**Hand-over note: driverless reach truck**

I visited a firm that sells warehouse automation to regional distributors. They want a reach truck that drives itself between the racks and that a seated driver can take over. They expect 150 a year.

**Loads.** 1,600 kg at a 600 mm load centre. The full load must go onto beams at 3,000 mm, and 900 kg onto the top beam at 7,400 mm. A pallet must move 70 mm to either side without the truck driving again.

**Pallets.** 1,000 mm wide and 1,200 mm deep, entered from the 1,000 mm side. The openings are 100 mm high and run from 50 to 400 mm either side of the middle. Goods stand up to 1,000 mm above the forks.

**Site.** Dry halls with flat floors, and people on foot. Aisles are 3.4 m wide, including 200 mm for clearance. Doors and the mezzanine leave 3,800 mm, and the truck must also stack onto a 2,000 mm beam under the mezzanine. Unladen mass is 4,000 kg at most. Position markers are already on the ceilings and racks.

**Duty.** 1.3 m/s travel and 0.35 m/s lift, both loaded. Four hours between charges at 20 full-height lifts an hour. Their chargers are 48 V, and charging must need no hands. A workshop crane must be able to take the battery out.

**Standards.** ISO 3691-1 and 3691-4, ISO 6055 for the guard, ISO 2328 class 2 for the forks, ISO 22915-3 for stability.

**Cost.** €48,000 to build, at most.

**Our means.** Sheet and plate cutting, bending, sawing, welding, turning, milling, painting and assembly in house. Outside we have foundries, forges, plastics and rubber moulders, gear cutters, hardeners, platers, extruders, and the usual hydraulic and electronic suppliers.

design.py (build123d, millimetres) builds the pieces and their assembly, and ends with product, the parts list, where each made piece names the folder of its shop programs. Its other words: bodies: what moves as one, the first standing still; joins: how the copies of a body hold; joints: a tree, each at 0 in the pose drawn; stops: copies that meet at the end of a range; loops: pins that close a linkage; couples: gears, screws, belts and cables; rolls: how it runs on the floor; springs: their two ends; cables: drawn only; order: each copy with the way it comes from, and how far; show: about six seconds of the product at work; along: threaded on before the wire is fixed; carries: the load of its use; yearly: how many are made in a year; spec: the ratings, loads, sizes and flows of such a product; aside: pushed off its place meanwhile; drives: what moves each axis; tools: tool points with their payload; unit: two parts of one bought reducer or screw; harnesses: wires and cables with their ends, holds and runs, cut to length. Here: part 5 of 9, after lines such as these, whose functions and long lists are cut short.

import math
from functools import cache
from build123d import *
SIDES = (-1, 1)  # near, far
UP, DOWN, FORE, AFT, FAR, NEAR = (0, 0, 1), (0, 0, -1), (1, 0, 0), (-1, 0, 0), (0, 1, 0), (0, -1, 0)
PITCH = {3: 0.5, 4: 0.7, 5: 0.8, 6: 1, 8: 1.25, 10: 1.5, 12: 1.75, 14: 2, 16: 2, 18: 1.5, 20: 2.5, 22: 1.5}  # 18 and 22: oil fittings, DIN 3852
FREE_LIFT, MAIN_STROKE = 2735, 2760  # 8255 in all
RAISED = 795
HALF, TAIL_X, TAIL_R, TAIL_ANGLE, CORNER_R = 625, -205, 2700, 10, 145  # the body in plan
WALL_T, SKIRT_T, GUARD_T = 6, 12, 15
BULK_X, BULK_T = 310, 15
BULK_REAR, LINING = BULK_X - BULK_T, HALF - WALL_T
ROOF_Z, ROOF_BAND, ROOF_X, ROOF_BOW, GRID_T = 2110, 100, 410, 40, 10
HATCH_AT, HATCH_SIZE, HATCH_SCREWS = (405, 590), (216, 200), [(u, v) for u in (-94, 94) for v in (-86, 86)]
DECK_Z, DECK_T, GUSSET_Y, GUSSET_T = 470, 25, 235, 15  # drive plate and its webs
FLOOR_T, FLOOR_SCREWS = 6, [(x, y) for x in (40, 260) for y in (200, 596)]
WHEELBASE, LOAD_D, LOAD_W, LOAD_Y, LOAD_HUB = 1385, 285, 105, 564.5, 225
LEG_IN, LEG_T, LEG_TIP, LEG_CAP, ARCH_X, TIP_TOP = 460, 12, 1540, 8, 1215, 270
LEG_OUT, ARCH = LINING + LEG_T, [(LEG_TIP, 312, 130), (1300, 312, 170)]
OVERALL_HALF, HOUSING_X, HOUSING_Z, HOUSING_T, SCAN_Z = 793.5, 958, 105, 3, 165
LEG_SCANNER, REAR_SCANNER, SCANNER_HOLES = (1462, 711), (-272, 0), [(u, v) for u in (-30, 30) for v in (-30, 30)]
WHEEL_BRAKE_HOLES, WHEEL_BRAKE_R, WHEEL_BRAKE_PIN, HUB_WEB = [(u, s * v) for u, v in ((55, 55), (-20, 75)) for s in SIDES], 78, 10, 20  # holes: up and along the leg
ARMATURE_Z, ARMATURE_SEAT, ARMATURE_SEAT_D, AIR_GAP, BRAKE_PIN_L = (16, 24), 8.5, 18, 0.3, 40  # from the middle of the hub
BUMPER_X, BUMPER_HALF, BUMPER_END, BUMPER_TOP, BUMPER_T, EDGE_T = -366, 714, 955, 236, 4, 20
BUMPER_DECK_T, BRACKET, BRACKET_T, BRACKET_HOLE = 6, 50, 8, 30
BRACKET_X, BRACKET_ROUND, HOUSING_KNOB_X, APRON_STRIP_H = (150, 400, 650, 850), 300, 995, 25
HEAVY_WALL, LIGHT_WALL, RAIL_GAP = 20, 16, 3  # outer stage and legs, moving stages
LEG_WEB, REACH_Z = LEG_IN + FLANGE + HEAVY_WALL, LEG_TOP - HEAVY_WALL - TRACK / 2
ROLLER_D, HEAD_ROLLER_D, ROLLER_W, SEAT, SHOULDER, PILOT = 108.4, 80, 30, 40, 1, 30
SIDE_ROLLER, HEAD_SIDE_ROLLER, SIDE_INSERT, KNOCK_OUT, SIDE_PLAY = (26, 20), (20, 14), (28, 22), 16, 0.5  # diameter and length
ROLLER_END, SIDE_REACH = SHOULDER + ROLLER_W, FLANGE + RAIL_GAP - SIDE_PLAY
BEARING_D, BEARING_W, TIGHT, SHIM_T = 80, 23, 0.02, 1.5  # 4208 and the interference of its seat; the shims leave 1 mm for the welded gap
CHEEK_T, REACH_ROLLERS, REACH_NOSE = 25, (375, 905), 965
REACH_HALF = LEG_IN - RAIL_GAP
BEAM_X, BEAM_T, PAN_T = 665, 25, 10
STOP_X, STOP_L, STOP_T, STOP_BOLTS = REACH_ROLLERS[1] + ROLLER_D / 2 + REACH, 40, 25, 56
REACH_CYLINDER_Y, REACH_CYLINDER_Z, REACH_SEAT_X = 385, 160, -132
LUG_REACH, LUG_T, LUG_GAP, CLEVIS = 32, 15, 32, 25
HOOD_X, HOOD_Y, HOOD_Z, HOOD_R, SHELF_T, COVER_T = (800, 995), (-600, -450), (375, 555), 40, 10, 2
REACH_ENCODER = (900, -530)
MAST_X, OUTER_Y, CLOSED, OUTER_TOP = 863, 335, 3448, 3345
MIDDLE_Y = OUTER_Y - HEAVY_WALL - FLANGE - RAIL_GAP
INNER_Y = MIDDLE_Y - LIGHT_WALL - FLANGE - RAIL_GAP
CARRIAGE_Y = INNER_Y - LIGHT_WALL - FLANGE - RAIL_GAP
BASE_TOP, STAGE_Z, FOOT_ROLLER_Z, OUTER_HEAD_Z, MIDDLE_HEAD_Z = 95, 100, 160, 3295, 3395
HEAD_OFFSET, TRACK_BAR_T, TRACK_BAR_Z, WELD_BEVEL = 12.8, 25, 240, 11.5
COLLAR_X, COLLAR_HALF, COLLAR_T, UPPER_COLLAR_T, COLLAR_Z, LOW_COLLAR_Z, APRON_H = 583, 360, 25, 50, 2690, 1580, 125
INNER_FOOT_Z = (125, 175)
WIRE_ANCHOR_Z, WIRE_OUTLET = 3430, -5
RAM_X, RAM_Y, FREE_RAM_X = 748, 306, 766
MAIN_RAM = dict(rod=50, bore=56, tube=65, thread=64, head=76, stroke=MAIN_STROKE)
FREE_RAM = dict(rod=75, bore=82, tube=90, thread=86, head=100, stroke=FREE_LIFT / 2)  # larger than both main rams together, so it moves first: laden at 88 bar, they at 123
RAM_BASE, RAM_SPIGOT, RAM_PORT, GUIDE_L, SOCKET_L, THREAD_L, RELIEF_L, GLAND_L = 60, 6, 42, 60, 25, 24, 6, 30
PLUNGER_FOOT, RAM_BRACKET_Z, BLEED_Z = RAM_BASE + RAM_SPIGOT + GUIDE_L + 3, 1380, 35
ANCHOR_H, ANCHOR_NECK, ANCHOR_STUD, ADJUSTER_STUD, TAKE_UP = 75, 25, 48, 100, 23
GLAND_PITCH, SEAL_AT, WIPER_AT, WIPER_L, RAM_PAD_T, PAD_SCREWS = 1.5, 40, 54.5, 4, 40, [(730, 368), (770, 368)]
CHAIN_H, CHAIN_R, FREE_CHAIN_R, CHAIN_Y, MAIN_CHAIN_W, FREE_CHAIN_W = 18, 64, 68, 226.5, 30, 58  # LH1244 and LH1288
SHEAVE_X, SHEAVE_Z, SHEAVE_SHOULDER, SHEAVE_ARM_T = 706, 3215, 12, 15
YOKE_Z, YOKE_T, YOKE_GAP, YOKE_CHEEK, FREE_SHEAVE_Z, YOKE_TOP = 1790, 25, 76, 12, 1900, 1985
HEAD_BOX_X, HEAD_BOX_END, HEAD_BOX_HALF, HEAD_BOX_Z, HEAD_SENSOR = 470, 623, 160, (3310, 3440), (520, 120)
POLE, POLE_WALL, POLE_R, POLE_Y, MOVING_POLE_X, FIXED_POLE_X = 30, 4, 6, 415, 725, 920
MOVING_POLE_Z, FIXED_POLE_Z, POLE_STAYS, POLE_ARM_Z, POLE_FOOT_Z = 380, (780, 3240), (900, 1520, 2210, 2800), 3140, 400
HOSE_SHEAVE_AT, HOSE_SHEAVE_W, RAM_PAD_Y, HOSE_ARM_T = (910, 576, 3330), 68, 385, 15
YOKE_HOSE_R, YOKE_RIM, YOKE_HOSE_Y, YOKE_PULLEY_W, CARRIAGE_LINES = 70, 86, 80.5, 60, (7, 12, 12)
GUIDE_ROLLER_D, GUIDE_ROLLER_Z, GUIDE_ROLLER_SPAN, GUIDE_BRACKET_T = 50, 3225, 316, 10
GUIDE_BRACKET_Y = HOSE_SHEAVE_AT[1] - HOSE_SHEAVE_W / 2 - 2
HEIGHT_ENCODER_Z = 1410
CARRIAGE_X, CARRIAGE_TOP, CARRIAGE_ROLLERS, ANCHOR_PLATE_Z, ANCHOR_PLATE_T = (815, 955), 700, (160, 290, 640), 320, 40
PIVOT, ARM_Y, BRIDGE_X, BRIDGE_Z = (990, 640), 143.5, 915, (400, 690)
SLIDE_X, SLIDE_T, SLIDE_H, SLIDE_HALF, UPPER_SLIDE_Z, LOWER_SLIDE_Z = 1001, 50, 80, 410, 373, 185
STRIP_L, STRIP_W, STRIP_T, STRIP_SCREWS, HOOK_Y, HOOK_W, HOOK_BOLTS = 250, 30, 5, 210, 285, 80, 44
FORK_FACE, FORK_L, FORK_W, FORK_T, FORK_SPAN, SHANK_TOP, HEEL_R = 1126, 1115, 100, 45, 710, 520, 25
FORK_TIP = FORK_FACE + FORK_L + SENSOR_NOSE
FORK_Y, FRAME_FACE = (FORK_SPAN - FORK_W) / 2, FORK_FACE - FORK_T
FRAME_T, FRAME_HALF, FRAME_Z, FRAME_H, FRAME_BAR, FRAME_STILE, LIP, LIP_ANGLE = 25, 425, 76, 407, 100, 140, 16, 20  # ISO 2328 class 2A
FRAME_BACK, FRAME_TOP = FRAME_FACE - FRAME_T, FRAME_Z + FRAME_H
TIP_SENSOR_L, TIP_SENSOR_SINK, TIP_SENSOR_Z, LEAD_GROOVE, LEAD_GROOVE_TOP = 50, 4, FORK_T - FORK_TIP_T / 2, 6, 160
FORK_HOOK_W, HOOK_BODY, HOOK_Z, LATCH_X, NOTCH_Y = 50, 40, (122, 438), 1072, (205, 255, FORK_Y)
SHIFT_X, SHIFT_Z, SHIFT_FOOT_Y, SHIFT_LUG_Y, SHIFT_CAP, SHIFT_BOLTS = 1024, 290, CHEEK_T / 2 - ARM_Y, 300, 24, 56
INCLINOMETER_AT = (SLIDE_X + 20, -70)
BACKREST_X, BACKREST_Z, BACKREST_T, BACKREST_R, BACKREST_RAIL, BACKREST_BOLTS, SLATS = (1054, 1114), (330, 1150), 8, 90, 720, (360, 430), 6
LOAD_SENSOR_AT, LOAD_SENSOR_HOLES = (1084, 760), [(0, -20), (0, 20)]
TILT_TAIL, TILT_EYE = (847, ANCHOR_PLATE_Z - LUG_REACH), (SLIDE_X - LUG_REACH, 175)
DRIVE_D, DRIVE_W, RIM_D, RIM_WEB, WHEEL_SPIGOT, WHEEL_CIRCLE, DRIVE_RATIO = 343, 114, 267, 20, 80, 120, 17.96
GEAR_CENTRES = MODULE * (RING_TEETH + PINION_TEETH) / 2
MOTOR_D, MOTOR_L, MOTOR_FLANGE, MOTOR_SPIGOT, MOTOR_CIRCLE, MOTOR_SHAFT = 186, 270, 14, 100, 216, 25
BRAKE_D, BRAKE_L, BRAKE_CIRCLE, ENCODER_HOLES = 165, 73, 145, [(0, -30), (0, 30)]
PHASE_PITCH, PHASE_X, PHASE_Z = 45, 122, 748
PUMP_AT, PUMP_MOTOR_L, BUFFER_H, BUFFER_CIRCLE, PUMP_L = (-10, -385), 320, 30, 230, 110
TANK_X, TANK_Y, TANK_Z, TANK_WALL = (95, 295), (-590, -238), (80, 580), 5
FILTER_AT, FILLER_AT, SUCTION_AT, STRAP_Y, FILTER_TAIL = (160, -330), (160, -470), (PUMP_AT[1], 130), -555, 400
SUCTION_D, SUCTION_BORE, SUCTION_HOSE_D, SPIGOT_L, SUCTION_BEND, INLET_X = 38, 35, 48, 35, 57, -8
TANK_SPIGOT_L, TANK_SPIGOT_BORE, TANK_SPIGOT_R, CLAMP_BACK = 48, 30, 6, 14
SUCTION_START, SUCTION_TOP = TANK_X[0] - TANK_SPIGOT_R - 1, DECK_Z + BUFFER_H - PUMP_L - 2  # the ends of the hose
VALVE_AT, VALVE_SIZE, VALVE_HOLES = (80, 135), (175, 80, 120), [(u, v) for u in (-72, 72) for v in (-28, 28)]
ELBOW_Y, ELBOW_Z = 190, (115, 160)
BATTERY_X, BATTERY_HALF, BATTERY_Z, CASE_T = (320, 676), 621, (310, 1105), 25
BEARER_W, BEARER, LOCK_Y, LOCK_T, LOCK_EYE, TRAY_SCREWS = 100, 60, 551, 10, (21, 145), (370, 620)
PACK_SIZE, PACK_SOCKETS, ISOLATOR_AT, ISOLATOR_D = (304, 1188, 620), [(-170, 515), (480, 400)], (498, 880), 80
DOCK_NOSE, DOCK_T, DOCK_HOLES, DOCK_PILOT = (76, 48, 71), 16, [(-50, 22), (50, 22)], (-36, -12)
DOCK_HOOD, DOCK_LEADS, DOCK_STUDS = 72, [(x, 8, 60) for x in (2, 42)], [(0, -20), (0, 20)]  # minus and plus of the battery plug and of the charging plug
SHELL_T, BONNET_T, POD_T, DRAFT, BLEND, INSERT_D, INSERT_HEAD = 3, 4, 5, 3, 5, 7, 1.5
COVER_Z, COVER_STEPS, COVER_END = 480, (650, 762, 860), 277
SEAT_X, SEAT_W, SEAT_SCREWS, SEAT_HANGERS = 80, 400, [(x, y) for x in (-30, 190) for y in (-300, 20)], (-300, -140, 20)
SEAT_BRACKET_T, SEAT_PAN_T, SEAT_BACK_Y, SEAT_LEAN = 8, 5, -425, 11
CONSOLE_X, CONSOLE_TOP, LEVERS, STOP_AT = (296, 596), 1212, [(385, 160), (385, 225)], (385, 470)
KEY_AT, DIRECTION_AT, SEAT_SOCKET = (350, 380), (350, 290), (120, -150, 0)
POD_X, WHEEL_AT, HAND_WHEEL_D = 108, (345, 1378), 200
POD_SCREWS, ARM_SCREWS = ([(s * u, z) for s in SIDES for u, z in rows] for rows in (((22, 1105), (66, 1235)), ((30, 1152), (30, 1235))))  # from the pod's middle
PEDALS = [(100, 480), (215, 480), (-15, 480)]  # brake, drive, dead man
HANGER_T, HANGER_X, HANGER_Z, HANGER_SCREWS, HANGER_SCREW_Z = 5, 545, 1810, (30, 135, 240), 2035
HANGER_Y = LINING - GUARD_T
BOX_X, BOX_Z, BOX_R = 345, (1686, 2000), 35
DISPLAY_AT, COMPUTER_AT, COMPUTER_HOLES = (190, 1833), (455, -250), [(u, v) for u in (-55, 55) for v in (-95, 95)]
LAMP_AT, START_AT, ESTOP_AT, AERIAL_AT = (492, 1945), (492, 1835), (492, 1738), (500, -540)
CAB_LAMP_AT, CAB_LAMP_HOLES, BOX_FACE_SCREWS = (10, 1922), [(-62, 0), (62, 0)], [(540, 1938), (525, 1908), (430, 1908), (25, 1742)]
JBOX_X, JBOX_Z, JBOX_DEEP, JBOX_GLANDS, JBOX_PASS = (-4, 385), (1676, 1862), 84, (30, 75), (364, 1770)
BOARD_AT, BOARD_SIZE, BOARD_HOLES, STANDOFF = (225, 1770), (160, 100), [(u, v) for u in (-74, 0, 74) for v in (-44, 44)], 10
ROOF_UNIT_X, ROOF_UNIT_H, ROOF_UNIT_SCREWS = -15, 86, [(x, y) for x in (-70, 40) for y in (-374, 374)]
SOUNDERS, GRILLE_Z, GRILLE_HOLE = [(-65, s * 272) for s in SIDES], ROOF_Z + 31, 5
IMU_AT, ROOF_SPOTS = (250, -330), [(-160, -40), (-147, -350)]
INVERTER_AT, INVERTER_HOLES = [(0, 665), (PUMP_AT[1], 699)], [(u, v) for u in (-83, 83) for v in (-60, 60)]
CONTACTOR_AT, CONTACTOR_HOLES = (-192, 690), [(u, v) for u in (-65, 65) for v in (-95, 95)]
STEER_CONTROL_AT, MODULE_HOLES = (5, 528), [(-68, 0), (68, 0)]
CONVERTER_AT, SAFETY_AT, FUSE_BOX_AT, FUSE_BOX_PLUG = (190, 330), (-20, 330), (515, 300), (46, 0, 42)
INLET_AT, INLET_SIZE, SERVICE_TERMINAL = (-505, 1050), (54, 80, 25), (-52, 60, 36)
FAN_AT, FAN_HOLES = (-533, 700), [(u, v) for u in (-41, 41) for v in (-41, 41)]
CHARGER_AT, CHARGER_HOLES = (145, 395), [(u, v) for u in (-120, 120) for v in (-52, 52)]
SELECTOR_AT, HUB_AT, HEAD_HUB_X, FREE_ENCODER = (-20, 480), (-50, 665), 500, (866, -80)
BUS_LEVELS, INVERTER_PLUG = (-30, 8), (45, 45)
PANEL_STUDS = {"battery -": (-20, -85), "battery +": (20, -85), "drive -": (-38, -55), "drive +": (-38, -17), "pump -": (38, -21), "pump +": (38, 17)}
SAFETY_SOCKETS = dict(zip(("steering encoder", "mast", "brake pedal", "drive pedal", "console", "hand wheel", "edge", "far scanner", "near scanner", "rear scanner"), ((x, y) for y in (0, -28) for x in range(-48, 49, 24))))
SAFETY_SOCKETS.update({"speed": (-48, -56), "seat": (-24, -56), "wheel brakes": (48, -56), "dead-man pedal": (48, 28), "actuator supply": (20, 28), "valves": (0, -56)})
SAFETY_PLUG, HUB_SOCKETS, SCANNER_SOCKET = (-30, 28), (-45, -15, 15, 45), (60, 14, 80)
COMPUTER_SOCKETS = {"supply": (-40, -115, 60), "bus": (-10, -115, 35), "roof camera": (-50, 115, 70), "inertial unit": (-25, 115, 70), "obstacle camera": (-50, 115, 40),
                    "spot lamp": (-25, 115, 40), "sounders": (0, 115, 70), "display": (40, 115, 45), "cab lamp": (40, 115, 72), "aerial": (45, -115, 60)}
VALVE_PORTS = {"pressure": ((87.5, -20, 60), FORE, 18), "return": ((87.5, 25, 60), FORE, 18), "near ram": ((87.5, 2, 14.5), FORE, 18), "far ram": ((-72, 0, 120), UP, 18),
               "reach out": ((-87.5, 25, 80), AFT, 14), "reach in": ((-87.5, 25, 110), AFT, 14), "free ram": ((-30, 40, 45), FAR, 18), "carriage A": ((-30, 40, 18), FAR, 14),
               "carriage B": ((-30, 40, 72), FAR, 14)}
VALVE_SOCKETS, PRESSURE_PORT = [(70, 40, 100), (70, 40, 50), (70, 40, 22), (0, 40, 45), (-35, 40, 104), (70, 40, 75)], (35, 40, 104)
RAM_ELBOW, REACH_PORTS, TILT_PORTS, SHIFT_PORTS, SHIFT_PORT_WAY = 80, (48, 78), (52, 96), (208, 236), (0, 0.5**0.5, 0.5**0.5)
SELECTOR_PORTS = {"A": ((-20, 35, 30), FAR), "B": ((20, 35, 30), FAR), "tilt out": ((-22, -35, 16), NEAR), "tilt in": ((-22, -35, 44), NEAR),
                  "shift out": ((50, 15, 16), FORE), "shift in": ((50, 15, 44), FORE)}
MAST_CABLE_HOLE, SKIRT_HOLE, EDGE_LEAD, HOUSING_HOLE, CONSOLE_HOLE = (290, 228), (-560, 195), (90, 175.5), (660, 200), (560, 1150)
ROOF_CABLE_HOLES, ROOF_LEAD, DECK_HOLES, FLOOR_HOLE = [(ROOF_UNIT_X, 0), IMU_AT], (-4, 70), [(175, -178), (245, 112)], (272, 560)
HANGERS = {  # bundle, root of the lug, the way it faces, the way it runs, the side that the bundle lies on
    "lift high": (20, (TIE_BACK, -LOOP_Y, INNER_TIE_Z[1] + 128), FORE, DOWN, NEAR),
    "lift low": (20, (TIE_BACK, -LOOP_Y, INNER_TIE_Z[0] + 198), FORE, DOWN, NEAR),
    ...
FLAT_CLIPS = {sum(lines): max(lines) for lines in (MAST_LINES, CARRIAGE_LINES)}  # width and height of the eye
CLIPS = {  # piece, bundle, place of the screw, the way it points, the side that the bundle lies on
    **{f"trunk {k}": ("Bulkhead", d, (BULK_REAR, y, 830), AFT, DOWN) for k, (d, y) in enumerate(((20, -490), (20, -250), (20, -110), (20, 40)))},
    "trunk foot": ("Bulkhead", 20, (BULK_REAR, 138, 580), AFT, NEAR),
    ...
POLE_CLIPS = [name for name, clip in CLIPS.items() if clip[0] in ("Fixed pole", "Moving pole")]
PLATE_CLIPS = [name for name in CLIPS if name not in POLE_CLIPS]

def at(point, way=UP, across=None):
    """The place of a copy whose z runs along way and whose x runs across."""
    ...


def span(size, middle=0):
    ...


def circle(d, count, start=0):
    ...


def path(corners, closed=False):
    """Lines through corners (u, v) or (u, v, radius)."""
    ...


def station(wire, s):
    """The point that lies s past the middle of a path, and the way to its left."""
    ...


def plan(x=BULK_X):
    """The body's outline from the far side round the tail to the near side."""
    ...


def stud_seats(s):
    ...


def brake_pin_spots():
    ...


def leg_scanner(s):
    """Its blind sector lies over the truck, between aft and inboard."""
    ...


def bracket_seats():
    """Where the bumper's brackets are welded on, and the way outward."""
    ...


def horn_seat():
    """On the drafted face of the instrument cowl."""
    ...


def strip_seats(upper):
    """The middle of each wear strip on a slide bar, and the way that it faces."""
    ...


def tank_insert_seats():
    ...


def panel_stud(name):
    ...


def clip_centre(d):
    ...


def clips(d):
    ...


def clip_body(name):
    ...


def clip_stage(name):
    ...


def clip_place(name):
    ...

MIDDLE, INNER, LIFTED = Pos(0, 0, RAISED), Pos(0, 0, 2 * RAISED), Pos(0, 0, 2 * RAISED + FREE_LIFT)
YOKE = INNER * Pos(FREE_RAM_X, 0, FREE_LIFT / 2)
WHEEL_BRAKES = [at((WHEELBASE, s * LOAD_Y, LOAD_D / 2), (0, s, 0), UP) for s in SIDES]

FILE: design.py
BRAKE_PINS, BRAKE_SPRINGS = ([place * at((x, y, z), DOWN) for place in WHEEL_BRAKES for x, y in brake_pin_spots()] for z in (ARMATURE_SEAT, -HUB_WEB / 2))
DRIVE_WHEEL = at((0, 0, DRIVE_D / 2), FAR)
REACH_STOPS = [at((STOP_X + STOP_L / 2, s * (LEG_WEB - HEAVY_WALL), REACH_Z), (0, -s, 0)) for s in SIDES]
BUMPER_SEATS = [Pos(point + out * BRACKET_HOLE + (0, 0, BUMPER_DECK_T)) for point, out in bracket_seats()]
HOUSING_BRACKETS = [(Vector(HOUSING_KNOB_X, s * LEG_OUT, TIP_TOP), Vector(0, s)) for s in SIDES]
SCANNERS = [*((leg_scanner(s), HOUSING_T) for s in SIDES), (at((*REAR_SCANNER, BUMPER_TOP - BUMPER_DECK_T), DOWN, FORE), BUMPER_DECK_T)]

PUMP, PACK = Pos(*PUMP_AT, DECK_Z + BUFFER_H), Pos(sum(BATTERY_X) / 2, 0, BATTERY_Z[0] + CASE_T)
*INVERTERS, CONTACTOR, STEER_CONTROL, FAN, FUSE_BOX, SERVICE_INLET = (at((BULK_REAR, y, z), AFT) for y, z in (*INVERTER_AT, CONTACTOR_AT, STEER_CONTROL_AT, FAN_AT, FUSE_BOX_AT, INLET_AT))
CONVERTER, SAFETY = (at((x, GUSSET_Y, z), FAR, AFT) for x, z in (CONVERTER_AT, SAFETY_AT))
CHARGER = at((CHARGER_AT[0], HALF, CHARGER_AT[1]), FAR)
BATTERY_LOCKS = [at((BATTERY_X[1] + 1, s * LOCK_Y, BATTERY_Z[0] - BEARER / 2), FORE, FAR) for s in SIDES]
CRADLE_ROLLERS = [at(seat.origin, (0, -s, 0)) for s in SIDES for seat in stud_seats(s)]
DOCK_PLUGS, HATCH = [at((BULK_REAR, y, z), AFT) for y, z in PACK_SOCKETS], at((BULK_REAR, *HATCH_AT), AFT)
TANK_INSERTS = [seat.location for seat in tank_insert_seats()]
HOSE_CLAMPS = [at((SUCTION_START - CLAMP_BACK, *SUCTION_AT), AFT, UP), Pos(PUMP_AT[0] + INLET_X, PUMP_AT[1], SUCTION_TOP - CLAMP_BACK)]

PEDAL_PLACES, LEVER_PLACES = [Pos(x, y, DECK_Z + FLOOR_T) for x, y in PEDALS], [Pos(x, y, CONSOLE_TOP) for x, y in LEVERS]
HAND_WHEEL = at((POD_X, *WHEEL_AT), UP, NEAR)
SEAT_CUSHION, HORN, CAB_LAMP = at((SEAT_X, 0, COVER_STEPS[2] + SEAT_PAN_T), UP, FAR), horn_seat().location, at((BOX_X, *CAB_LAMP_AT), AFT)
POD = at((POD_X, LINING - WALL_T, 0), UP, NEAR)
POD_INSERTS, ARM_SEATS = ([POD * at((0, u, z), AFT) for u, z in spots] for spots in (POD_SCREWS, ARM_SCREWS))
COMPUTER, DISPLAY, AERIAL = Pos(*COMPUTER_AT, BOX_Z[0] + COVER_T), at((BOX_X, *DISPLAY_AT), AFT), at((*AERIAL_AT, BOX_Z[0]), DOWN)
JUNCTION = Pos(0, -HANGER_Y, 0)
LAMP, START, SIDE_STOP = (JUNCTION * at((x, 0, z), NEAR) for x, z in (LAMP_AT, START_AT, ESTOP_AT))
STOPS, KEY_SWITCH, DIRECTION_SWITCH = [Pos(*STOP_AT, CONSOLE_TOP), SIDE_STOP], Pos(*KEY_AT, CONSOLE_TOP), Pos(*DIRECTION_AT, CONSOLE_TOP)
BOARD = JUNCTION * at((BOARD_AT[0], -COVER_T - STANDOFF, BOARD_AT[1]), NEAR)
GLANDS = [JUNCTION * at((x, -34, JBOX_Z[0]), DOWN) for x in JBOX_GLANDS]
LID_LOCK = JUNCTION * at((sum(JBOX_X) / 2, -JBOX_DEEP - 1, JBOX_Z[1] - 24), NEAR)
PANEL_DEVICES = [(place, t) for t, places in ((SHELL_T, [*LEVER_PLACES, STOPS[0]]), (HANGER_T, [SIDE_STOP, LAMP, START]), (COVER_T, [AERIAL, *GLANDS, LID_LOCK]), (SHELL_T, [KEY_SWITCH, HORN, DIRECTION_SWITCH]))
                 for place in places]
ROOF_CAMERA, IMU, SOUNDER_PLACES = Pos(ROOF_UNIT_X, 0, ROOF_Z), Pos(*IMU_AT, ROOF_Z), [at((x, y, ROOF_Z), UP, FAR) for x, y in SOUNDERS]

CYLINDER_PINS = [at((REACH_SEAT_X + LUG_REACH, REACH_CYLINDER_Y, REACH_CYLINDER_Z), FAR), at((BEAM_X - LUG_REACH, REACH_CYLINDER_Y, REACH_CYLINDER_Z), FAR, AFT),
                 LIFTED * at((TILT_TAIL[0], 0, TILT_TAIL[1]), FAR, DOWN), LIFTED * at((TILT_EYE[0], 0, TILT_EYE[1]), FAR, AFT)]
REACH_CYLINDER, VALVE = at(CYLINDER_PINS[1].position, UP, AFT), at((BEAM_X, *VALVE_AT), AFT)
PRESSURE_SENSOR = VALVE * at(PRESSURE_PORT, FAR)
TILT_CYLINDER = Pos(CYLINDER_PINS[2].position) * Rot(0, math.degrees(math.atan2(TILT_TAIL[1] - TILT_EYE[1], TILT_EYE[0] - TILT_TAIL[0])), 0)
SHIFT_CYLINDER, INCLINOMETER = LIFTED * at((SHIFT_X, SHIFT_FOOT_Y, SHIFT_Z), UP, FAR), LIFTED * at((*INCLINOMETER_AT, UPPER_SLIDE_Z + SLIDE_H / 2), UP, FAR)

ROLLER_SEATS = [*(at((x, s * REACH_HALF, REACH_Z), (0, s, 0), UP) for s in SIDES for x in REACH_ROLLERS),
                *(stage * at((MAST_X, s * y, FOOT_ROLLER_Z), (0, s, 0)) for stage, y in ((MIDDLE, MIDDLE_Y), (INNER, INNER_Y)) for s in SIDES),
                *(LIFTED * at((MAST_X, s * CARRIAGE_Y, z), (0, s, 0)) for s in SIDES for z in CARRIAGE_ROLLERS)]
HEAD_SEATS = [at((MAST_X + HEAD_OFFSET, s * y, z), (0, -s, 0)) for y, z in ((OUTER_Y - HEAVY_WALL, OUTER_HEAD_Z), (MIDDLE_Y - LIGHT_WALL, MIDDLE_HEAD_Z + RAISED)) for s in SIDES]
SIDE_SEATS, HEAD_SIDE_SEATS = ([seat * at((0, 0, SIDE_REACH - d / 2), FORE) for seat in seats] for seats, (d, _) in ((ROLLER_SEATS, SIDE_ROLLER), (HEAD_SEATS, HEAD_SIDE_ROLLER)))
MAIN_RAMS, FREE_RAM_FOOT = [Pos(RAM_X, s * RAM_Y, BASE_TOP) for s in SIDES], INNER * at((FREE_RAM_X, 0, INNER_FOOT_Z[1]), UP, FAR)
RAM_ELBOWS = [MAIN_RAMS[0] * at((-MAIN_RAM["tube"] / 2, 0, RAM_PORT), AFT, FAR), FREE_RAM_FOOT * at((-FREE_RAM["tube"] / 2, 0, RAM_PORT), AFT, UP)]
RAM_STUD = MAIN_RAMS[1] * at((-MAIN_RAM["tube"] / 2, 0, RAM_PORT), AFT)
MAIN_SHEAVES, FREE_SHEAVE = [MIDDLE * at((SHEAVE_X, s * CHAIN_Y, SHEAVE_Z), (0, -s, 0)) for s in SIDES], YOKE * at((0, 0, FREE_SHEAVE_Z), FAR)
SHEAVE_BEARINGS = [*(sheave * Pos(0, 0, -BEARING_W / 2) for sheave in MAIN_SHEAVES), *(FREE_SHEAVE * at((0, 0, s * (YOKE_GAP / 2 - 2 - BEARING_W)), (0, 0, s)) for s in SIDES)]
ADJUSTERS = [Pos(SHEAVE_X - CHAIN_R, s * CHAIN_Y, COLLAR_Z + UPPER_COLLAR_T + TAKE_UP) for s in SIDES]
MAIN_ANCHORS = [INNER * Pos(SHEAVE_X + CHAIN_R, s * CHAIN_Y, INNER_FOOT_Z[1]) for s in SIDES]
FREE_ANCHORS = [INNER * Pos(FREE_RAM_X - FREE_CHAIN_R, 0, RAM_BRACKET_Z), LIFTED * Pos(FREE_RAM_X + FREE_CHAIN_R, 0, ANCHOR_PLATE_Z + ANCHOR_PLATE_T + TAKE_UP)]
ANCHOR_NUTS = [*(place * Pos(0, 0, -TAKE_UP) for place in (*ADJUSTERS, FREE_ANCHORS[1])), *MAIN_ANCHORS, *(FREE_ANCHORS[0] * at((0, 0, z), DOWN) for z in (0, -18)),
               *(place * at((0, 0, -TAKE_UP - UPPER_COLLAR_T), DOWN) for place in ADJUSTERS)]
HOSE_SHEAVE, YOKE_PULLEY = MIDDLE * at(HOSE_SHEAVE_AT, FAR), FREE_SHEAVE * Pos(0, 0, YOKE_HOSE_Y)
GUIDE_ROLLERS = [MIDDLE * at((x, GUIDE_BRACKET_Y, GUIDE_ROLLER_Z), FAR) for x in span(GUIDE_ROLLER_SPAN, HOSE_SHEAVE_AT[0])]
POLE_ENDS = [*(at((FIXED_POLE_X, POLE_Y, z), (0, 0, s)) for s, z in zip(SIDES, FIXED_POLE_Z)), INNER * at((MOVING_POLE_X, POLE_Y, MOVING_POLE_Z), DOWN)]
LOOP_HANGERS = [clip_stage(name) * at(root, way, run) for name, (_, root, way, run, _) in HANGERS.items()]
WIRE_ANCHOR = INNER * Pos(0, FREE_ENCODER[1] + WIRE_OUTLET, WIRE_ANCHOR_Z)
REACH_SENSOR, HEIGHT_SENSOR = Pos(*REACH_ENCODER, HOOD_Z[0]), at((MAST_X, -OUTER_Y, HEIGHT_ENCODER_Z), NEAR)
HEAD_SENSORS = [INNER * Pos(HEAD_SENSOR[0], s * HEAD_SENSOR[1], HEAD_BOX_Z[0] + SHELF_T) for s in SIDES]
HUBS = [INNER * at((HEAD_HUB_X, 0, HEAD_BOX_Z[0] + SHELF_T), UP, NEAR), LIFTED * at((BRIDGE_X + 20, *HUB_AT), FORE, FAR)]

SELECTOR, FREE_SENSOR = LIFTED * at((BRIDGE_X + 20, *SELECTOR_AT), FORE, FAR), LIFTED * Pos(*FREE_ENCODER, ANCHOR_PLATE_Z + ANCHOR_PLATE_T)
TILT_PINS = [LIFTED * at((PIVOT[0], s * CARRIAGE_Y, PIVOT[1]), (0, -s, 0)) for s in SIDES]
WEAR_STRIPS = [LIFTED * at(point, way, FAR) for upper in (True, False) for point, way in strip_seats(upper)]
SHIFT_HOOKS = [LIFTED * at((FRAME_BACK, s * HOOK_Y, z), AFT, across) for z, across in zip(HOOK_Z, (FAR, NEAR)) for s in SIDES]
FORKS = [LIFTED * Pos(0, s * FORK_Y, 0) for s in SIDES]
LOAD_SENSOR = LIFTED * at((LOAD_SENSOR_AT[0], -FRAME_HALF - BACKREST_T, LOAD_SENSOR_AT[1]), NEAR)
TIP_SENSORS = [place * at((FORK_TIP - TIP_SENSOR_SINK, 0, TIP_SENSOR_Z), FORE, FAR) for place in FORKS]
PALLET_CAMERA = LIFTED * at((FRAME_BACK + FRAME_T / 2, 0, FRAME_Z + FRAME_BAR), UP, NEAR)
LOAD = LIFTED * Pos(FORK_FACE + HEEL_R + 5, 0, FORK_T)


# Parts list

MILD, STRUCTURAL, C45, ALLOY = "mild steel S235", "structural steel S355", "steel C45", "alloy steel 42CrMo4"
IRON, BRONZE, ACETAL, ABS = "ductile iron", "phosphor bronze", "acetal (POM)", "ABS"
ORANGE, DARK, GREY, BLACK, IRON_GREY = "#e8481c paint", "#34373a paint", "#4f5350 paint", "#17181a paint", "#4b5157 paint"
PLASTIC, VINYL, TYRE, RUBBER = "#1b1c1e plastic", "#232426 plastic", "#9a5a2c plastic", "black rubber"
STEEL, ZINC, BLACKENED, ALUMINIUM = "steel", "zinc steel", "blackened steel", "aluminium"


def made(folder, material=STRUCTURAL, finish=DARK, **more):
    return {"folder": folder, "material": material, "finish": finish, **more}


def bought(what, grams=None, finish=None, **more):
    return {key: value for key, value in {"bought": what, "grams": grams, "finish": finish, **more}.items() if value}

def tapped(spots, d, mouth, end):
    return [{"male": False, "d": d, "pitch": PITCH[d], "from": [x, y, mouth], "to": [x, y, end]} for x, y in spots]


def threaded(d, root, tip):
    return [{"male": True, "d": d, "pitch": PITCH[d], "from": [0, 0, root], "to": [0, 0, tip]}]


def gland_thread(ram, male):
    return [{"male": male, "d": ram["thread"], "pitch": GLAND_PITCH, "from": [0, 0, THREAD_L], "to": [0, 0, 0]}]


def copies(text):
    """Names of copies; "Fork-1:2" stands for Fork-1 and Fork-2."""
    runs = [(name, numbers.split(":")) for name, numbers in (item.strip().rsplit("-", 1) for item in text.split(","))]
    return [f"{name}-{k}" for name, ends in runs for k in range(int(ends[0]), int(ends[-1]) + 1)]


def joined(how, first, second):
    """One copy to each of several, or two rows of copies pair by pair."""
    first, second = copies(first), copies(second)
    return [[a, b, how] for a, b in zip(first * len(second) if len(first) == 1 else first, second * len(first) if len(second) == 1 else second)]


def clip_copies(*names):
    return ", ".join(f"Clip {CLIPS[name][1]}-{clips(CLIPS[name][1]).index(name) + 1}" for name in names)


def clip_screws(*names):
    return ", ".join(f"Pole clip screw-{POLE_CLIPS.index(name) + 1}" if name in POLE_CLIPS else f"Clip screw-{PLATE_CLIPS.index(name) + 1}" for name in names)


def clips_on(body):
    names = [name for name in CLIPS if clip_body(name) == body]
    return copies(f"{clip_copies(*names)}, {clip_screws(*names)}")


def spot(place, point=(0, 0, 0)):
    return [round(v, 3) for v in (place * Pos(point)).position]


def aim(place, way=UP):
    return [round(v, 5) for v in (place * Pos(way)).position - place.position]


def hinge(name, on, place, moves=None, **more):
    return {"name": name, "type": "hinge", "on": on, "moves": moves or name, "at": spot(place), "axis": aim(place), **more}


def slide(name, on, moves, place, way, travel, **more):
    return {"name": name, "type": "slide", "on": on, "moves": moves, "at": spot(place), "axis": aim(place, way), "range": travel, **more}


def put(text, *moves):
    """A step of the assembly; the moves lead from the piece's place outward."""
    step = {"put": [text] if text[0] == "@" else copies(text)}
    if len(moves) == 1:
        return {**step, "from": list(Vector(moves[0]).normalized()), "travel": Vector(moves[0]).length}
    return {**step, "path": [list(move) for move in moves]} if moves else step


def put_clips(text, *moves):
    """Clips, then their screws."""
    return [put(named(*text.split(", ")), *moves) for named in (clip_copies, clip_screws)]


def put_rollers(numbers, move):
    return [put(f"Roller pin-{k}, Roller-{k}, Side roller-{k}", move) for k in numbers]


def group(name, *steps):
    return {"group": name, "steps": list(steps)}


def chain(fixed, sheave, moving, r=CHAIN_R):
    """A leaf chain from its anchor over a sheave to the other anchor; each is (body, place)."""
    x, y, z = spot(sheave[1])
    turns = [(math.cos(a), math.sin(a)) for a in map(math.radians, range(180, -1, -45))]
    over = [[sheave[0], [x + r * c, y, z + r * s], [s, 0, -c]] for c, s in turns]
    ends = [[body, spot(place, (0, 0, ANCHOR_H + 12)), list(way)] for (body, place), way in ((fixed, UP), (moving, DOWN))]
    return {"d": CHAIN_H - 1, "finish": BLACKENED, "through": [ends[0], *over, ends[1]]}


def draw_wire(first, second, way):
    return {"d": 1, "finish": STEEL, "through": [[body, point, list(way)] for body, point in (first, second)]}


PANEL_THREAD = threaded(22, 0, -14)
ROLLER_BODIES = 4 * ["reach carriage"] + 2 * ["middle stage"] + 2 * ["inner stage"] + 6 * ["fork carriage"]
ROLLERS = {"Roller": (ROLLER_BODIES, [seat * Pos(0, 0, SHOULDER + ROLLER_W / 2) for seat in ROLLER_SEATS]), "Side roller": (ROLLER_BODIES, SIDE_SEATS),
           "Head roller": (ROLLER_BODIES[2:], [seat * Pos(0, 0, SHOULDER + ROLLER_W / 2) for seat in HEAD_SEATS]), "Head side roller": (ROLLER_BODIES[2:], HEAD_SIDE_SEATS),
           "Guide roller": (2 * ["middle stage"], [place * Pos(0, 0, HOSE_SHEAVE_W / 2) for place in GUIDE_ROLLERS])}
MAIN_TRAVEL = [-RAISED, MAIN_STROKE - RAISED]


# Wiring and hoses

COLOURS = ("brown", "blue", "black", "white", "grey", "pink", "violet", "orange", "green", "yellow", "red", "turquoise")
HOSE_BORE = {12: 6.4, 17: 9.5, 19: 12.7}  # SAE 100R17, 210 bar: least bend radii 50, 65 and 90
BUS_PINS = {"SCREEN": (1, "grey"), "+24V": (2, "red"), "0V": (3, "black"), "CANH": (4, "white"), "CANL": (5, "blue")}  # M12 A, CiA 303-1
SENSOR_PINS, SWITCH = (1, 3, 4, 2), "+24V 0V SIGNAL"  # M8 and M12, IEC 60947-5-2: plus, 0 V, signal, second signal
OUTPUT_PINS = [(4, 3), (2, 5)]  # the two switched outputs of one socket, each with its 0 V
TRUNK_MM2 = 1.5  # supply pair of the bus from the safety controller to the fork carriage: it loses 1 V in 17 m
SCANNER_NETS = "+24V 0V OSSD1 OSSD2 A1 A2 B1 B2 C1 C2 D1 D2"  # four complementary pairs choose one of 16 field sets
BATTERY_FUSE, PUMP_FUSE, DRIVE_FUSE, SERVICE_FUSE, CHARGING_AMPS = 300, 250, 160, 40, 150  # each lead bears its fuse's current without end


def end(copy, place, point, way, by, row=None, leaves=None):
    """A cable's end on a unit: point, way and row are the unit's, leaves is the way out of an angled plug."""
    fixed = {"on": copy, "by": by, "at": spot(place, point), "out": aim(place, way), "row": aim(place, row or (FAR if way[0] else FORE))}
    return {**fixed, "exit": list(leaves), "row": list(Vector(fixed["out"]).cross(Vector(leaves)))} if leaves else fixed


def round_plug(copy, place, point, way, by="M12 5", leaves=None):
    return {**end(copy, place, tuple(Vector(point) + Vector(way) * 12), way, by, leaves=leaves), "keyed": "numbered sleeve"}


def lug(copy, place, point, stud, way, d=8):
    return {**end(copy, place, tuple(Vector(point) + Vector(stud) * 8), stud, f"ring M{d}", stud), "out": list(way)}


def port(copy, place, point, way, length=25, leaves=None):
    return end(copy, place, tuple(Vector(point) + Vector(way) * length), way, "fitting", leaves=leaves)


def held(*names):
    seats = {name: (CLIPS[name][1], clip_place(name), clip_centre(CLIPS[name][1])) for name in names}
    return {name: {"by": clip_copies(name), "at": spot(place, (x, 0, z)), "along": aim(place, FAR), **({"row": list(FAR)} if d in FLAT_CLIPS else {})}
            for name, (d, place, (x, z)) in seats.items()}


def breakout(point, way):
    return {"at": list(point), "along": list(way)}


def taped(*runs):
    return [{"via": run, "cover": "tape"} for run in runs]


def clipped(names, pitch):
    """A run along a row of clips."""
    return [step for name in names for step in (pitch, name)][1:]


def reeved(first, pulley, r, second):
    """The run of bonded lines from a clip up over a pulley and down to another clip."""
    (a, b), (x, y, z) = (hold["at"] for hold in held(first, second).values()), spot(pulley)
    way = [[x + math.copysign(1, a[0] - x) * u, y, z + v] for u, v in circle(2 * r, 8)[:5]]
    return {"via": [first, round(2 * z - a[2] - b[2] + math.pi * r) + 4, *way, second], "cover": "bonded"}


def cable(first, second, nets, amps=0.4, pins=(1, 1), size="0.34 screened robot", d=5):
    """pins: for each end its pins, or the first of a row."""
    here, there = (range(pin, pin + len(COLOURS)) if isinstance(pin, int) else pin for pin in pins)
    cores = [[net, str(a), str(b), colour, amps if net[0] in "+0UVW" else 0.05] for net, a, b, colour in zip(nets.split(), here, there, COLOURS)]
    return {"kind": f"{len(cores)}x{size} cable", "d": d, "from": first, "to": second, "cores": cores}


def sensor_cable(nets=SWITCH, amps=0.1, size="0.14", d=3.5):
    return cable("a", "b", nets, amps, (SENSOR_PINS, SENSOR_PINS), size, d)


def bus_cable(first, second, amps=0.1, size=0.25, d=5, supply=None):
    """CANopen: a screened, twisted data pair, its drain wire, and a supply pair that may be heavier."""
    cores = [[net, str(pin), str(pin), *((f"{colour} {supply or size} mm2", amps) if net[0] in "+0" else (colour, 0.05))] for net, (pin, colour) in BUS_PINS.items()]
    return {"kind": f"5x{size} screened twisted pair robot cable", "d": d, "from": first, "to": second, "cores": cores}


def trunk_cable(first, second, amps):
    return bus_cable(first, second, amps, d=7, supply=TRUNK_MM2)


def trunk_plug(plug):
    """A field-wired M12 plug whose screw terminals take the trunk's supply pair."""
    return {**plug, "mm2": TRUNK_MM2}


def hose(first, second, d):
    return {"kind": f"black hydraulic hose {d}x{HOSE_BORE[d]}", "colour": "black", "d": d, "from": first, "to": second}


def link(name, after, first, second, way, **what):
    """One wire, cable or hose from end a to end b."""
    return {"name": name, "after": after, "ends": {"a": first, "b": second}, "holds": held(*(step for step in way if isinstance(step, str))), "runs": [["a", *way, "b"]], **what}


def oil_line(name, after, first, second, d, *way):
    return link(name, after, first, second, way, cables=[hose("a", "b", d)])


def valve_port(name, leaves=None):
    return port("Valve bank-1", VALVE, *VALVE_PORTS[name][:2], leaves=leaves)


def selector_port(name):
    return port("Selector valve-1", SELECTOR, *SELECTOR_PORTS[name], 20)


def ram_port(k):
    return port(f"Ram elbow-{k + 1}", RAM_ELBOWS[k], (0, 0, RAM_ELBOW), FORE, 30)


def valve_plug(k, leaves=None, by="M12 5"):
    return round_plug("Valve bank-1", VALVE, VALVE_SOCKETS[k], FAR, by, leaves)


def safety_plug(name, by="M12 5"):
    return round_plug("Safety controller-1", SAFETY, (*SAFETY_SOCKETS[name], 50), UP, by)


def hub_plug(hub, k):
    return round_plug(f"Bus hub-{hub + 1}", HUBS[hub], (HUB_SOCKETS[k], 20, 18), FAR)


def computer_plug(name, by="M12 5"):
    point = COMPUTER_SOCKETS[name]
    return round_plug("Computer-1", COMPUTER, point, FAR if point[1] > 0 else NEAR, by)


def panel_lug(name, way):
    return lug("Contactor panel-1", CONTACTOR, (*PANEL_STUDS[name], 72), UP, way, panel_stud(name))


def power_leads():
    poles = {"-": ("0V", "black"), "+": ("+48V", "red")}
    for k, (pole, (net, colour)) in enumerate(poles.items()):
        yield link(f"Battery lead {pole}", "Contactor screw-8", end("Battery plug-1", DOCK_PLUGS[0], DOCK_LEADS[k], FAR, "lead"),
                   {**panel_lug(f"battery {pole}", DOWN), "after": "Contactor screw-4"}, [79], wires=[[net, "a.1", "b.1", f"95 mm2 silicone {colour}", BATTERY_FUSE]])
        yield link(f"Charging lead {pole}", "Charging block screw-4", {**lug("Charging plug-1", DOCK_PLUGS[1], (*DOCK_STUDS[k], DOCK_T), UP, FAR), "after": "Contactor screw-8"},
                   lug("Charging block-1", CHARGER, (-40, -span(44)[k], 0), DOWN, FORE), [230], wires=[[net, "a.1", "b.1", f"50 mm2 silicone {colour}", CHARGING_AMPS]])
    for k, (name, motor, level, way) in enumerate((("Drive", Pos(0, 0, DECK_Z), PHASE_Z - DECK_Z, FAR), ("Pump", PUMP, PUMP_MOTOR_L - 38, NEAR))):
        inverter, size, amps = (f"Inverter-{k + 1}", INVERTERS[k]), ("50 mm2 silicone", "70 mm2 silicone")[k], (DRIVE_FUSE, PUMP_FUSE)[k]
        for y, (pole, (net, colour)) in zip(BUS_LEVELS, poles.items()):
            yield link(f"{name} bus {pole}", "Contactor screw-4", panel_lug(f"{name.lower()} {pole}", way), lug(*inverter, (0, y, 72), UP, tuple(-Vector(way))), [135],
                       wires=[[net, "a.1", "b.1", f"{size} {colour}", amps]])
        for s, phase in zip((-1, 0, 1), "UVW"):
            yield link(f"{name} phase {phase}", "Pump screw-3", lug(*inverter, (-s * PHASE_PITCH, 75, 45), FAR, AFT), lug(f"{name} motor shield-1", motor, (PHASE_X, s * PHASE_PITCH, level - 8), UP, FORE),
                       [110 + 10 * k], wires=[[f"{name} {phase}", "a.1", "b.1", f"{size} orange", amps]])


def oil_lines():
    elbows = [(f"Bulkhead elbow-{k + 1}", at((BULK_X, ELBOW_Y, z), FORE)) for k, z in enumerate(ELBOW_Z)]
    rear = [port(*elbow_at, (0, 0, -BULK_T), DOWN, 12) for elbow_at in elbows]
    yield oil_line("Pump hose", "Pump screw-3", port("Gear pump-1", PUMP, (55, 0, -85), DOWN), rear[0], 19, 640, [45, -330, 260], [60, -225, 215], [170, -140, 185], "pressure", 605, [200, 120, 130])
    yield oil_line("Return hose", "Contactor screw-8", rear[1], port("Return filter-1", Pos(*FILTER_AT, TANK_Z[1]), (0, 24, 34), FAR), 19, 350, [205, 150, 240], "return", 485, [200, -160, 390], [*DECK_HOLES[0], DECK_Z - 12])
    for name, elbow_at in zip(("pressure", "return"), elbows):
        yield oil_line(f"Reach {name} loop", "Reach stop-1", port(*elbow_at, (0, 0, 25), FORE, 30), valve_port(name), 19, 1070, [470, -350, elbow_at[1].position.Z])
    yield oil_line("Lift hose, near ram", "Ram stud-1", valve_port("near ram"), ram_port(0), 17, 255)
    yield oil_line("Lift hose, far ram", "Ram stud-1", {**valve_port("far ram"), "after": "Valve bank-1"}, port("Ram stud-1", RAM_STUD, (0, 0, RAM_ELBOW), UP, 10), 17, 425, [410, 229, 130])
    for k, way in enumerate(("out", "in")):
        yield oil_line(f"Reach {way} hose", "Clevis circlip-2", valve_port(f"reach {way}"), port("Reach barrel-1", REACH_CYLINDER, (REACH_PORTS[k], 27, 0), FAR), 12, 145)
        yield oil_line(f"Tilt {way} hose", "Clevis circlip-3", selector_port(f"tilt {way}"), port("Tilt barrel-1", TILT_CYLINDER, (TILT_PORTS[k], -33, 0), NEAR, 20, aim(TILT_CYLINDER)), 12, (220, 250)[k])
        barrel_port = {**port("Shift barrel-1", SHIFT_CYLINDER, (SHIFT_PORTS[k], 19, 19), SHIFT_PORT_WAY, 20), "after": "Shift barrel screw-2"}
        yield oil_line(f"Shift {way} hose", "Clevis circlip-3", selector_port(f"shift {way}"), barrel_port, 12, 225)


def truck_harness():
    """Motor bay, floor bay, and up the near post to the junction box."""
    trunk = [f"trunk {k}" for k in range(4)]
    wires = [["+48V", "panel.1", "steering.1", "AWG14 red", 12], ["0V", "panel.2", "steering.2", "AWG14 black", 12],
             ["+48V", "panel.3", "converter.1", "AWG14 red", 9.3], ["0V", "panel.4", "converter.2", "AWG14 black", 9.3],
             ["+48V", "inlet.1", "service.1", "10 mm2 silicone red", SERVICE_FUSE], ["0V", "inlet.2", "service.2", "10 mm2 silicone black", SERVICE_FUSE],
             *([net, f"converter.{k + 3}", f"fuses.{k + 1}", f"AWG14 {colour}", 8.4] for k, (net, colour) in enumerate(2 * [("+24V", "orange"), ("0V", "black")])),
             ["+24V", "fuses.5", "safety.1", "1.5 mm2 orange", 5.5], ["0V", "fuses.6", "safety.2", "1.5 mm2 black", 5.5],
             ["+48V", "panel.5", "safety.9", "0.5 mm2 red", 1], ["ENABLE", "safety.10", "drive.1", "0.5 mm2 yellow", 1], ["ENABLE", "safety.11", "pump.1", "0.5 mm2 yellow", 1],
             ["COIL", "safety.12", "panel.6", "0.5 mm2 violet", 0.5], ["+48V", "panel.7", "fan.1", "0.5 mm2 red", 0.1], ["0V", "panel.8", "fan.2", "0.5 mm2 black", 0.1],
             ["BRAKE+", "drive.2", "brake.1", "0.5 mm2 brown", 2.1], ["BRAKE-", "drive.3", "brake.2", "0.5 mm2 blue", 2.1], ["ENABLE", "drive.12", "steering.5", "0.5 mm2 yellow", 0.1]]
    return {
        "name": "Truck", "after": "Hanger screw-6",
        "ends": {"panel": end("Contactor panel-1", CONTACTOR, (0, 70, 94), UP, "Deutsch 8", leaves=UP),
                 **{name: {**end(f"Inverter-{k + 1}", INVERTERS[k], (*INVERTER_PLUG, 86), UP, "Deutsch 12", leaves=NEAR), "keyed": key} for k, (name, key) in enumerate((("drive", "A"), ("pump", "B")))},
                 "steering": {**end("Steering controller-1", STEER_CONTROL, (-73, 24, 30), AFT, "Deutsch 6", leaves=AFT), "after": "Module screw-2"},
                 "converter": end("Converter-1", CONVERTER, (0, 0, 67), UP, "Deutsch 6"),
                 "fuses": {**end("Fuse box-1", FUSE_BOX, FUSE_BOX_PLUG, UP, "Deutsch 12", FAR), "keyed": "D"}, "actuators in": safety_plug("actuator supply", "M12 power 4"),
                 "inlet": {**end("Service inlet-1", SERVICE_INLET, (0, -INLET_SIZE[1] / 2, 9), NEAR, "lead"), "pitch": 16},
                 "service": {**end("Contactor panel-1", CONTACTOR, SERVICE_TERMINAL, FAR, "ferrule"), "pitch": 12},
                 "safety": {**end("Safety controller-1", SAFETY, (*SAFETY_PLUG, 62), UP, "Deutsch 12"), "keyed": "C"},
                 "angle in": safety_plug("steering encoder"), "angle": round_plug("Steering encoder-1", Pos(GEAR_CENTRES, 0, DECK_Z), (0, 0, 48), UP, leaves=FAR),
                 "encoder": round_plug("Drive encoder-1", Pos(0, 0, DECK_Z + MOTOR_L + BRAKE_L), (22, 0, 14), FORE, "M12 8"), "speed in": safety_plug("speed"),
                 "seat": {**round_plug("Seat cushion-1", SEAT_CUSHION, SEAT_SOCKET, DOWN, "M8 4"), "after": "Seat cushion-1"}, "seat in": safety_plug("seat"),
                 "battery": round_plug("Battery plug-1", DOCK_PLUGS[0], (*DOCK_PILOT, DOCK_T), UP, leaves=UP),
                 "brake": end("Brake body-1", Pos(0, 0, DECK_Z + MOTOR_L), (BRAKE_D / 2, 0, 50), FORE, "lead"),
                 "fan": end("Cooling fan-1", FAN, (0, 46, 12), FAR, "lead"),
                 **{name: {"board": "Interface board-1", "ref": ref, "fitted_in_place": True} for name, ref in (("supply", "J1"), ("signals", "J2"))}},
        "holds": {**held(*trunk, "trunk foot", "guard", "guard foot"), "floor": breakout((225, 300, 405), FAR),
                  **{f"gland {k}": {"by": f"Cable gland-{k + 1}", "at": spot(place, (0, 0, 9)), "along": list(UP)} for k, place in enumerate(GLANDS)}},
        "runs": [["signals", 175, "gland 0", 465, [30, -625, 1480], "guard"], ["supply", 115, "gland 1", 468, [60, -630, 1480], "guard"],
                 *taped(["guard", 405, [150, -598, 1080], "guard foot", 185, trunk[0], 242, trunk[1], 141, trunk[2], 151, trunk[3], 290, [284, 121, 740], "trunk foot", 350, [250, 115, 455], [240, 228, 405], "floor"],
                        ["pump", 245, [200, -540, 790], trunk[0]], ["drive", 260, [190, -150, 770], trunk[2]], ["floor", 280, [120, 370, 390], "safety"],
                        ["steering", 400, [190, 85, 640], [230, 88, 800], trunk[3]]),
                 ["fan", 95, trunk[0]], ["panel", 155, trunk[1]], ["encoder", 285, trunk[2]], ["brake", 275, trunk[2]],
                 ["inlet", 235, trunk[0]], ["service", 160, trunk[1]], *taped(["floor", 310, [170, 420, 370], "fuses"]), ["floor", 365, [90, 410, 405], "actuators in"],
                 ["angle", 235, [215, 110, 620], "trunk foot"], ["floor", 190, [215, 385, 370], "converter"], ["floor", 310, [100, 410, 370], "angle in"],
                 ["floor", 345, [110, 420, 330], "speed in"], ["floor", 390, [100, 440, 330], "seat in"], ["seat", 300, [255, 140, 740], "trunk foot"], ["battery", 335, [255, -105, 680], trunk[2]]],
        "wires": wires,
        "cables": [cable("fuses", "actuators in", "+24V 0V", 6, (7, SENSOR_PINS), "1.5", 7), cable("fuses", "supply", "+24V 0V", 5, (9, 1), "1.5", 8),
                   cable("safety", "signals", "CANH CANL TEST1 STOP1 TEST2 STOP2", pins=(3, 1), size="0.5 screened twisted pair", d=7),
                   *(cable(a, b, "CANH CANL", pins=pins, size="0.5 twisted pair", d=4) for a, b, pins in (("safety", "steering", (3, 3)), ("steering", "drive", (3, 4)), ("drive", "pump", (6, 4)), ("pump", "battery", (6, 4)))),
                   cable("drive", "encoder", "+5V 0V A B", 0.1, (8, 1)), cable("speed in", "encoder", "+24V 0V SPEED1 SPEED2", 0.1, (SENSOR_PINS, 5), "0.25 screened", 4.5),
                   bus_cable("angle in", "angle"), cable("seat in", "seat", "TEST1 SEAT1 TEST2 SEAT2", size="0.14", d=3.5)]}


def scanner_harness():
    legs = {name: [f"{name} leg {k}" for k in range(2)] for name in ("near", "far")}
    tail, names = [f"tail {k}" for k in range(3)], ("near scanner", "far scanner", "rear scanner")
    (x, y, z), hole = SCANNER_SOCKET, [*tuple(station(path(plan()), SKIRT_HOLE[0])[0])[:2], SKIRT_HOLE[1]]
    plugs = {**{f"{name} in": safety_plug(name, "M12 12") for name in names}, "edge in": safety_plug("edge"), "brakes in": safety_plug("wheel brakes")}
    return {
        "name": "Scanners", "after": "Bumper knob-2",
        "ends": {**{name: {**plug, "fitted_in_place": True} for name, plug in plugs.items()},  # field-wired plugs
                 "edge": end("Contact edge-1", Pos(EDGE_LEAD[0], BUMPER_HALF - EDGE_T, EDGE_LEAD[1]), (0, 0, 0), NEAR, "lead"),
                 **{f"{name} brake": {**round_plug(f"Wheel brake magnet-{k + 1}", WHEEL_BRAKES[k], (WHEEL_BRAKE_R, 0, LINING - LOAD_Y - 12), UP, "M8 3"), "after": "Wheel brake screw-8"}
                    for k, name in enumerate(legs)},
                 **{name: {**round_plug(f"Safety scanner-{k + 1}", SCANNERS[k][0], (x, s * y, z), (0, s, 0), "M12 12", aim(SCANNERS[k][0], FORE) if k < 2 else None), "after": after}
                    for k, (name, s, after) in enumerate(zip(names, (-1, 1, -1), ("Housing grommet-1", "Housing grommet-2", "Scanner screw-12")))}},
        "holds": {**held(*legs["near"], *legs["far"], *tail), "inside": breakout((-60, 440, 260), FAR),
                  **{f"{name} fork": breakout((1230, s * (HOUSING_HOLE[0] + 15), HOUSING_HOLE[1] + 15), FORE) for name, s in zip(legs, SIDES)}},
        "runs": [*([f"{name} in", length, "inside"] for name, length in zip((*names, "edge", "brakes"), (120, 128, 120, 140, 108))),
                 ["inside", 610, hole, [-102, 618, 195], [0, 655, 195], legs["far"][0], 513, legs["far"][1]], [legs["far"][0], 235, "edge"],
                 ["inside", 575, hole, [-210, 500, 200], tail[0], 405, [-211, 0, 220], tail[1], 285, tail[2], 560, [-102, -618, 200], [0, -660, 195], legs["near"][0], 513, legs["near"][1]],
                 [tail[0], 160, "rear scanner"],
                 *([legs[name][1], 475, [HOUSING_X, s * HOUSING_HOLE[0], HOUSING_HOLE[1]], f"{name} fork", 165, f"{name} scanner"] for name, s in zip(legs, SIDES)),
                 *([f"{name} fork", 178, f"{name} brake"] for name in legs)],
        "cables": [*(cable(f"{name} in", name, SCANNER_NETS, size="0.14 screened", d=5.8) for name in names), cable("edge in", "edge", "EDGE1 EDGE2", size="0.34", d=4),
                   *(cable("brakes in", f"{name} brake", "+BRAKES 0V", 1.25, (OUTPUT_PINS[k], SENSOR_PINS), "0.34", 3.5) for k, name in enumerate(legs))]}


def control_harness():
    hole = [CONSOLE_X[0], *CONSOLE_HOLE]
    return {
        "name": "Controls", "after": "Floor mat-1",
        "ends": {"console in": safety_plug("console", "M12 17"), "wheel in": safety_plug("hand wheel"), "wheel": end("Steering sensor-1", HAND_WHEEL, (0, 0, -30), DOWN, "lead"),
                 **{f"lever {k}": end(f"Lever base-{k + 1}", place, (0, 0, -30), DOWN, "JST PH 5") for k, place in enumerate(LEVER_PLACES)},
                 "stop": end("Stop body-1", STOPS[0], (0, 10, -34), FAR, "JST PH 4"), "key": end("Key switch-1", KEY_SWITCH, (0, 10, -34), FAR, "JST XH 5"),
                 "horn": end("Push button body-1", HORN, (0, -10, -34), NEAR, "JST XH 2"), "direction": end("Direction switch-1", DIRECTION_SWITCH, (0, 10, -34), FAR, "JST XH 3"),
                 "key in": round_plug("Converter-1", CONVERTER, (42, 0, 55), UP)},
        "holds": {**held("dash 0", "dash 1"), "desk": breakout((345, 555, 1150), FORE), "below": breakout((130, 520, 330), AFT)},
        "runs": [["console in", 295, "below"], ["wheel in", 225, "below"], ["key in", 190, "below"], *taped(["below", 350, [*FLOOR_HOLE, DECK_Z], "dash 1", 322, "dash 0"]), ["dash 0", 295, hole, "desk"],
                 ["desk", 95, "stop"], ["desk", 175, "key"], ["desk", 275, [325, 380, 1150], "direction"], ["desk", 350, [470, 480, 1150], "horn"],
                 *(["desk", (475, 410)[k], [430, 480, 1148], [410, y + 60, 1148], f"lever {k}"] for k, (_, y) in enumerate(LEVERS)), ["dash 0", 655, [POD_X, 563, 1060], [POD_X, 510, 1230], [POD_X, 400, 1280], "wheel"]],
        "cables": [bus_cable("wheel in", "wheel"), *(bus_cable("console in", f"lever {k}", size=0.14, d=4) for k in range(2)),
                   cable("console in", "stop", "TEST1 STOP3 TEST2 STOP4", pins=(6, 1), size="0.14", d=3.5), cable("key in", "key", "KEY1 KEY2", size="0.25", d=3.5),
                   cable("console in", "key", "TEST3 MANUAL AUTO", pins=(10, 3), size="0.14", d=3.5), cable("console in", "horn", "HORN1 HORN2", pins=(13, 1), size="0.14", d=3),
                   cable("console in", "direction", "TEST4 FORWARD REVERSE", pins=(15, 1), size="0.14", d=3.5)]}
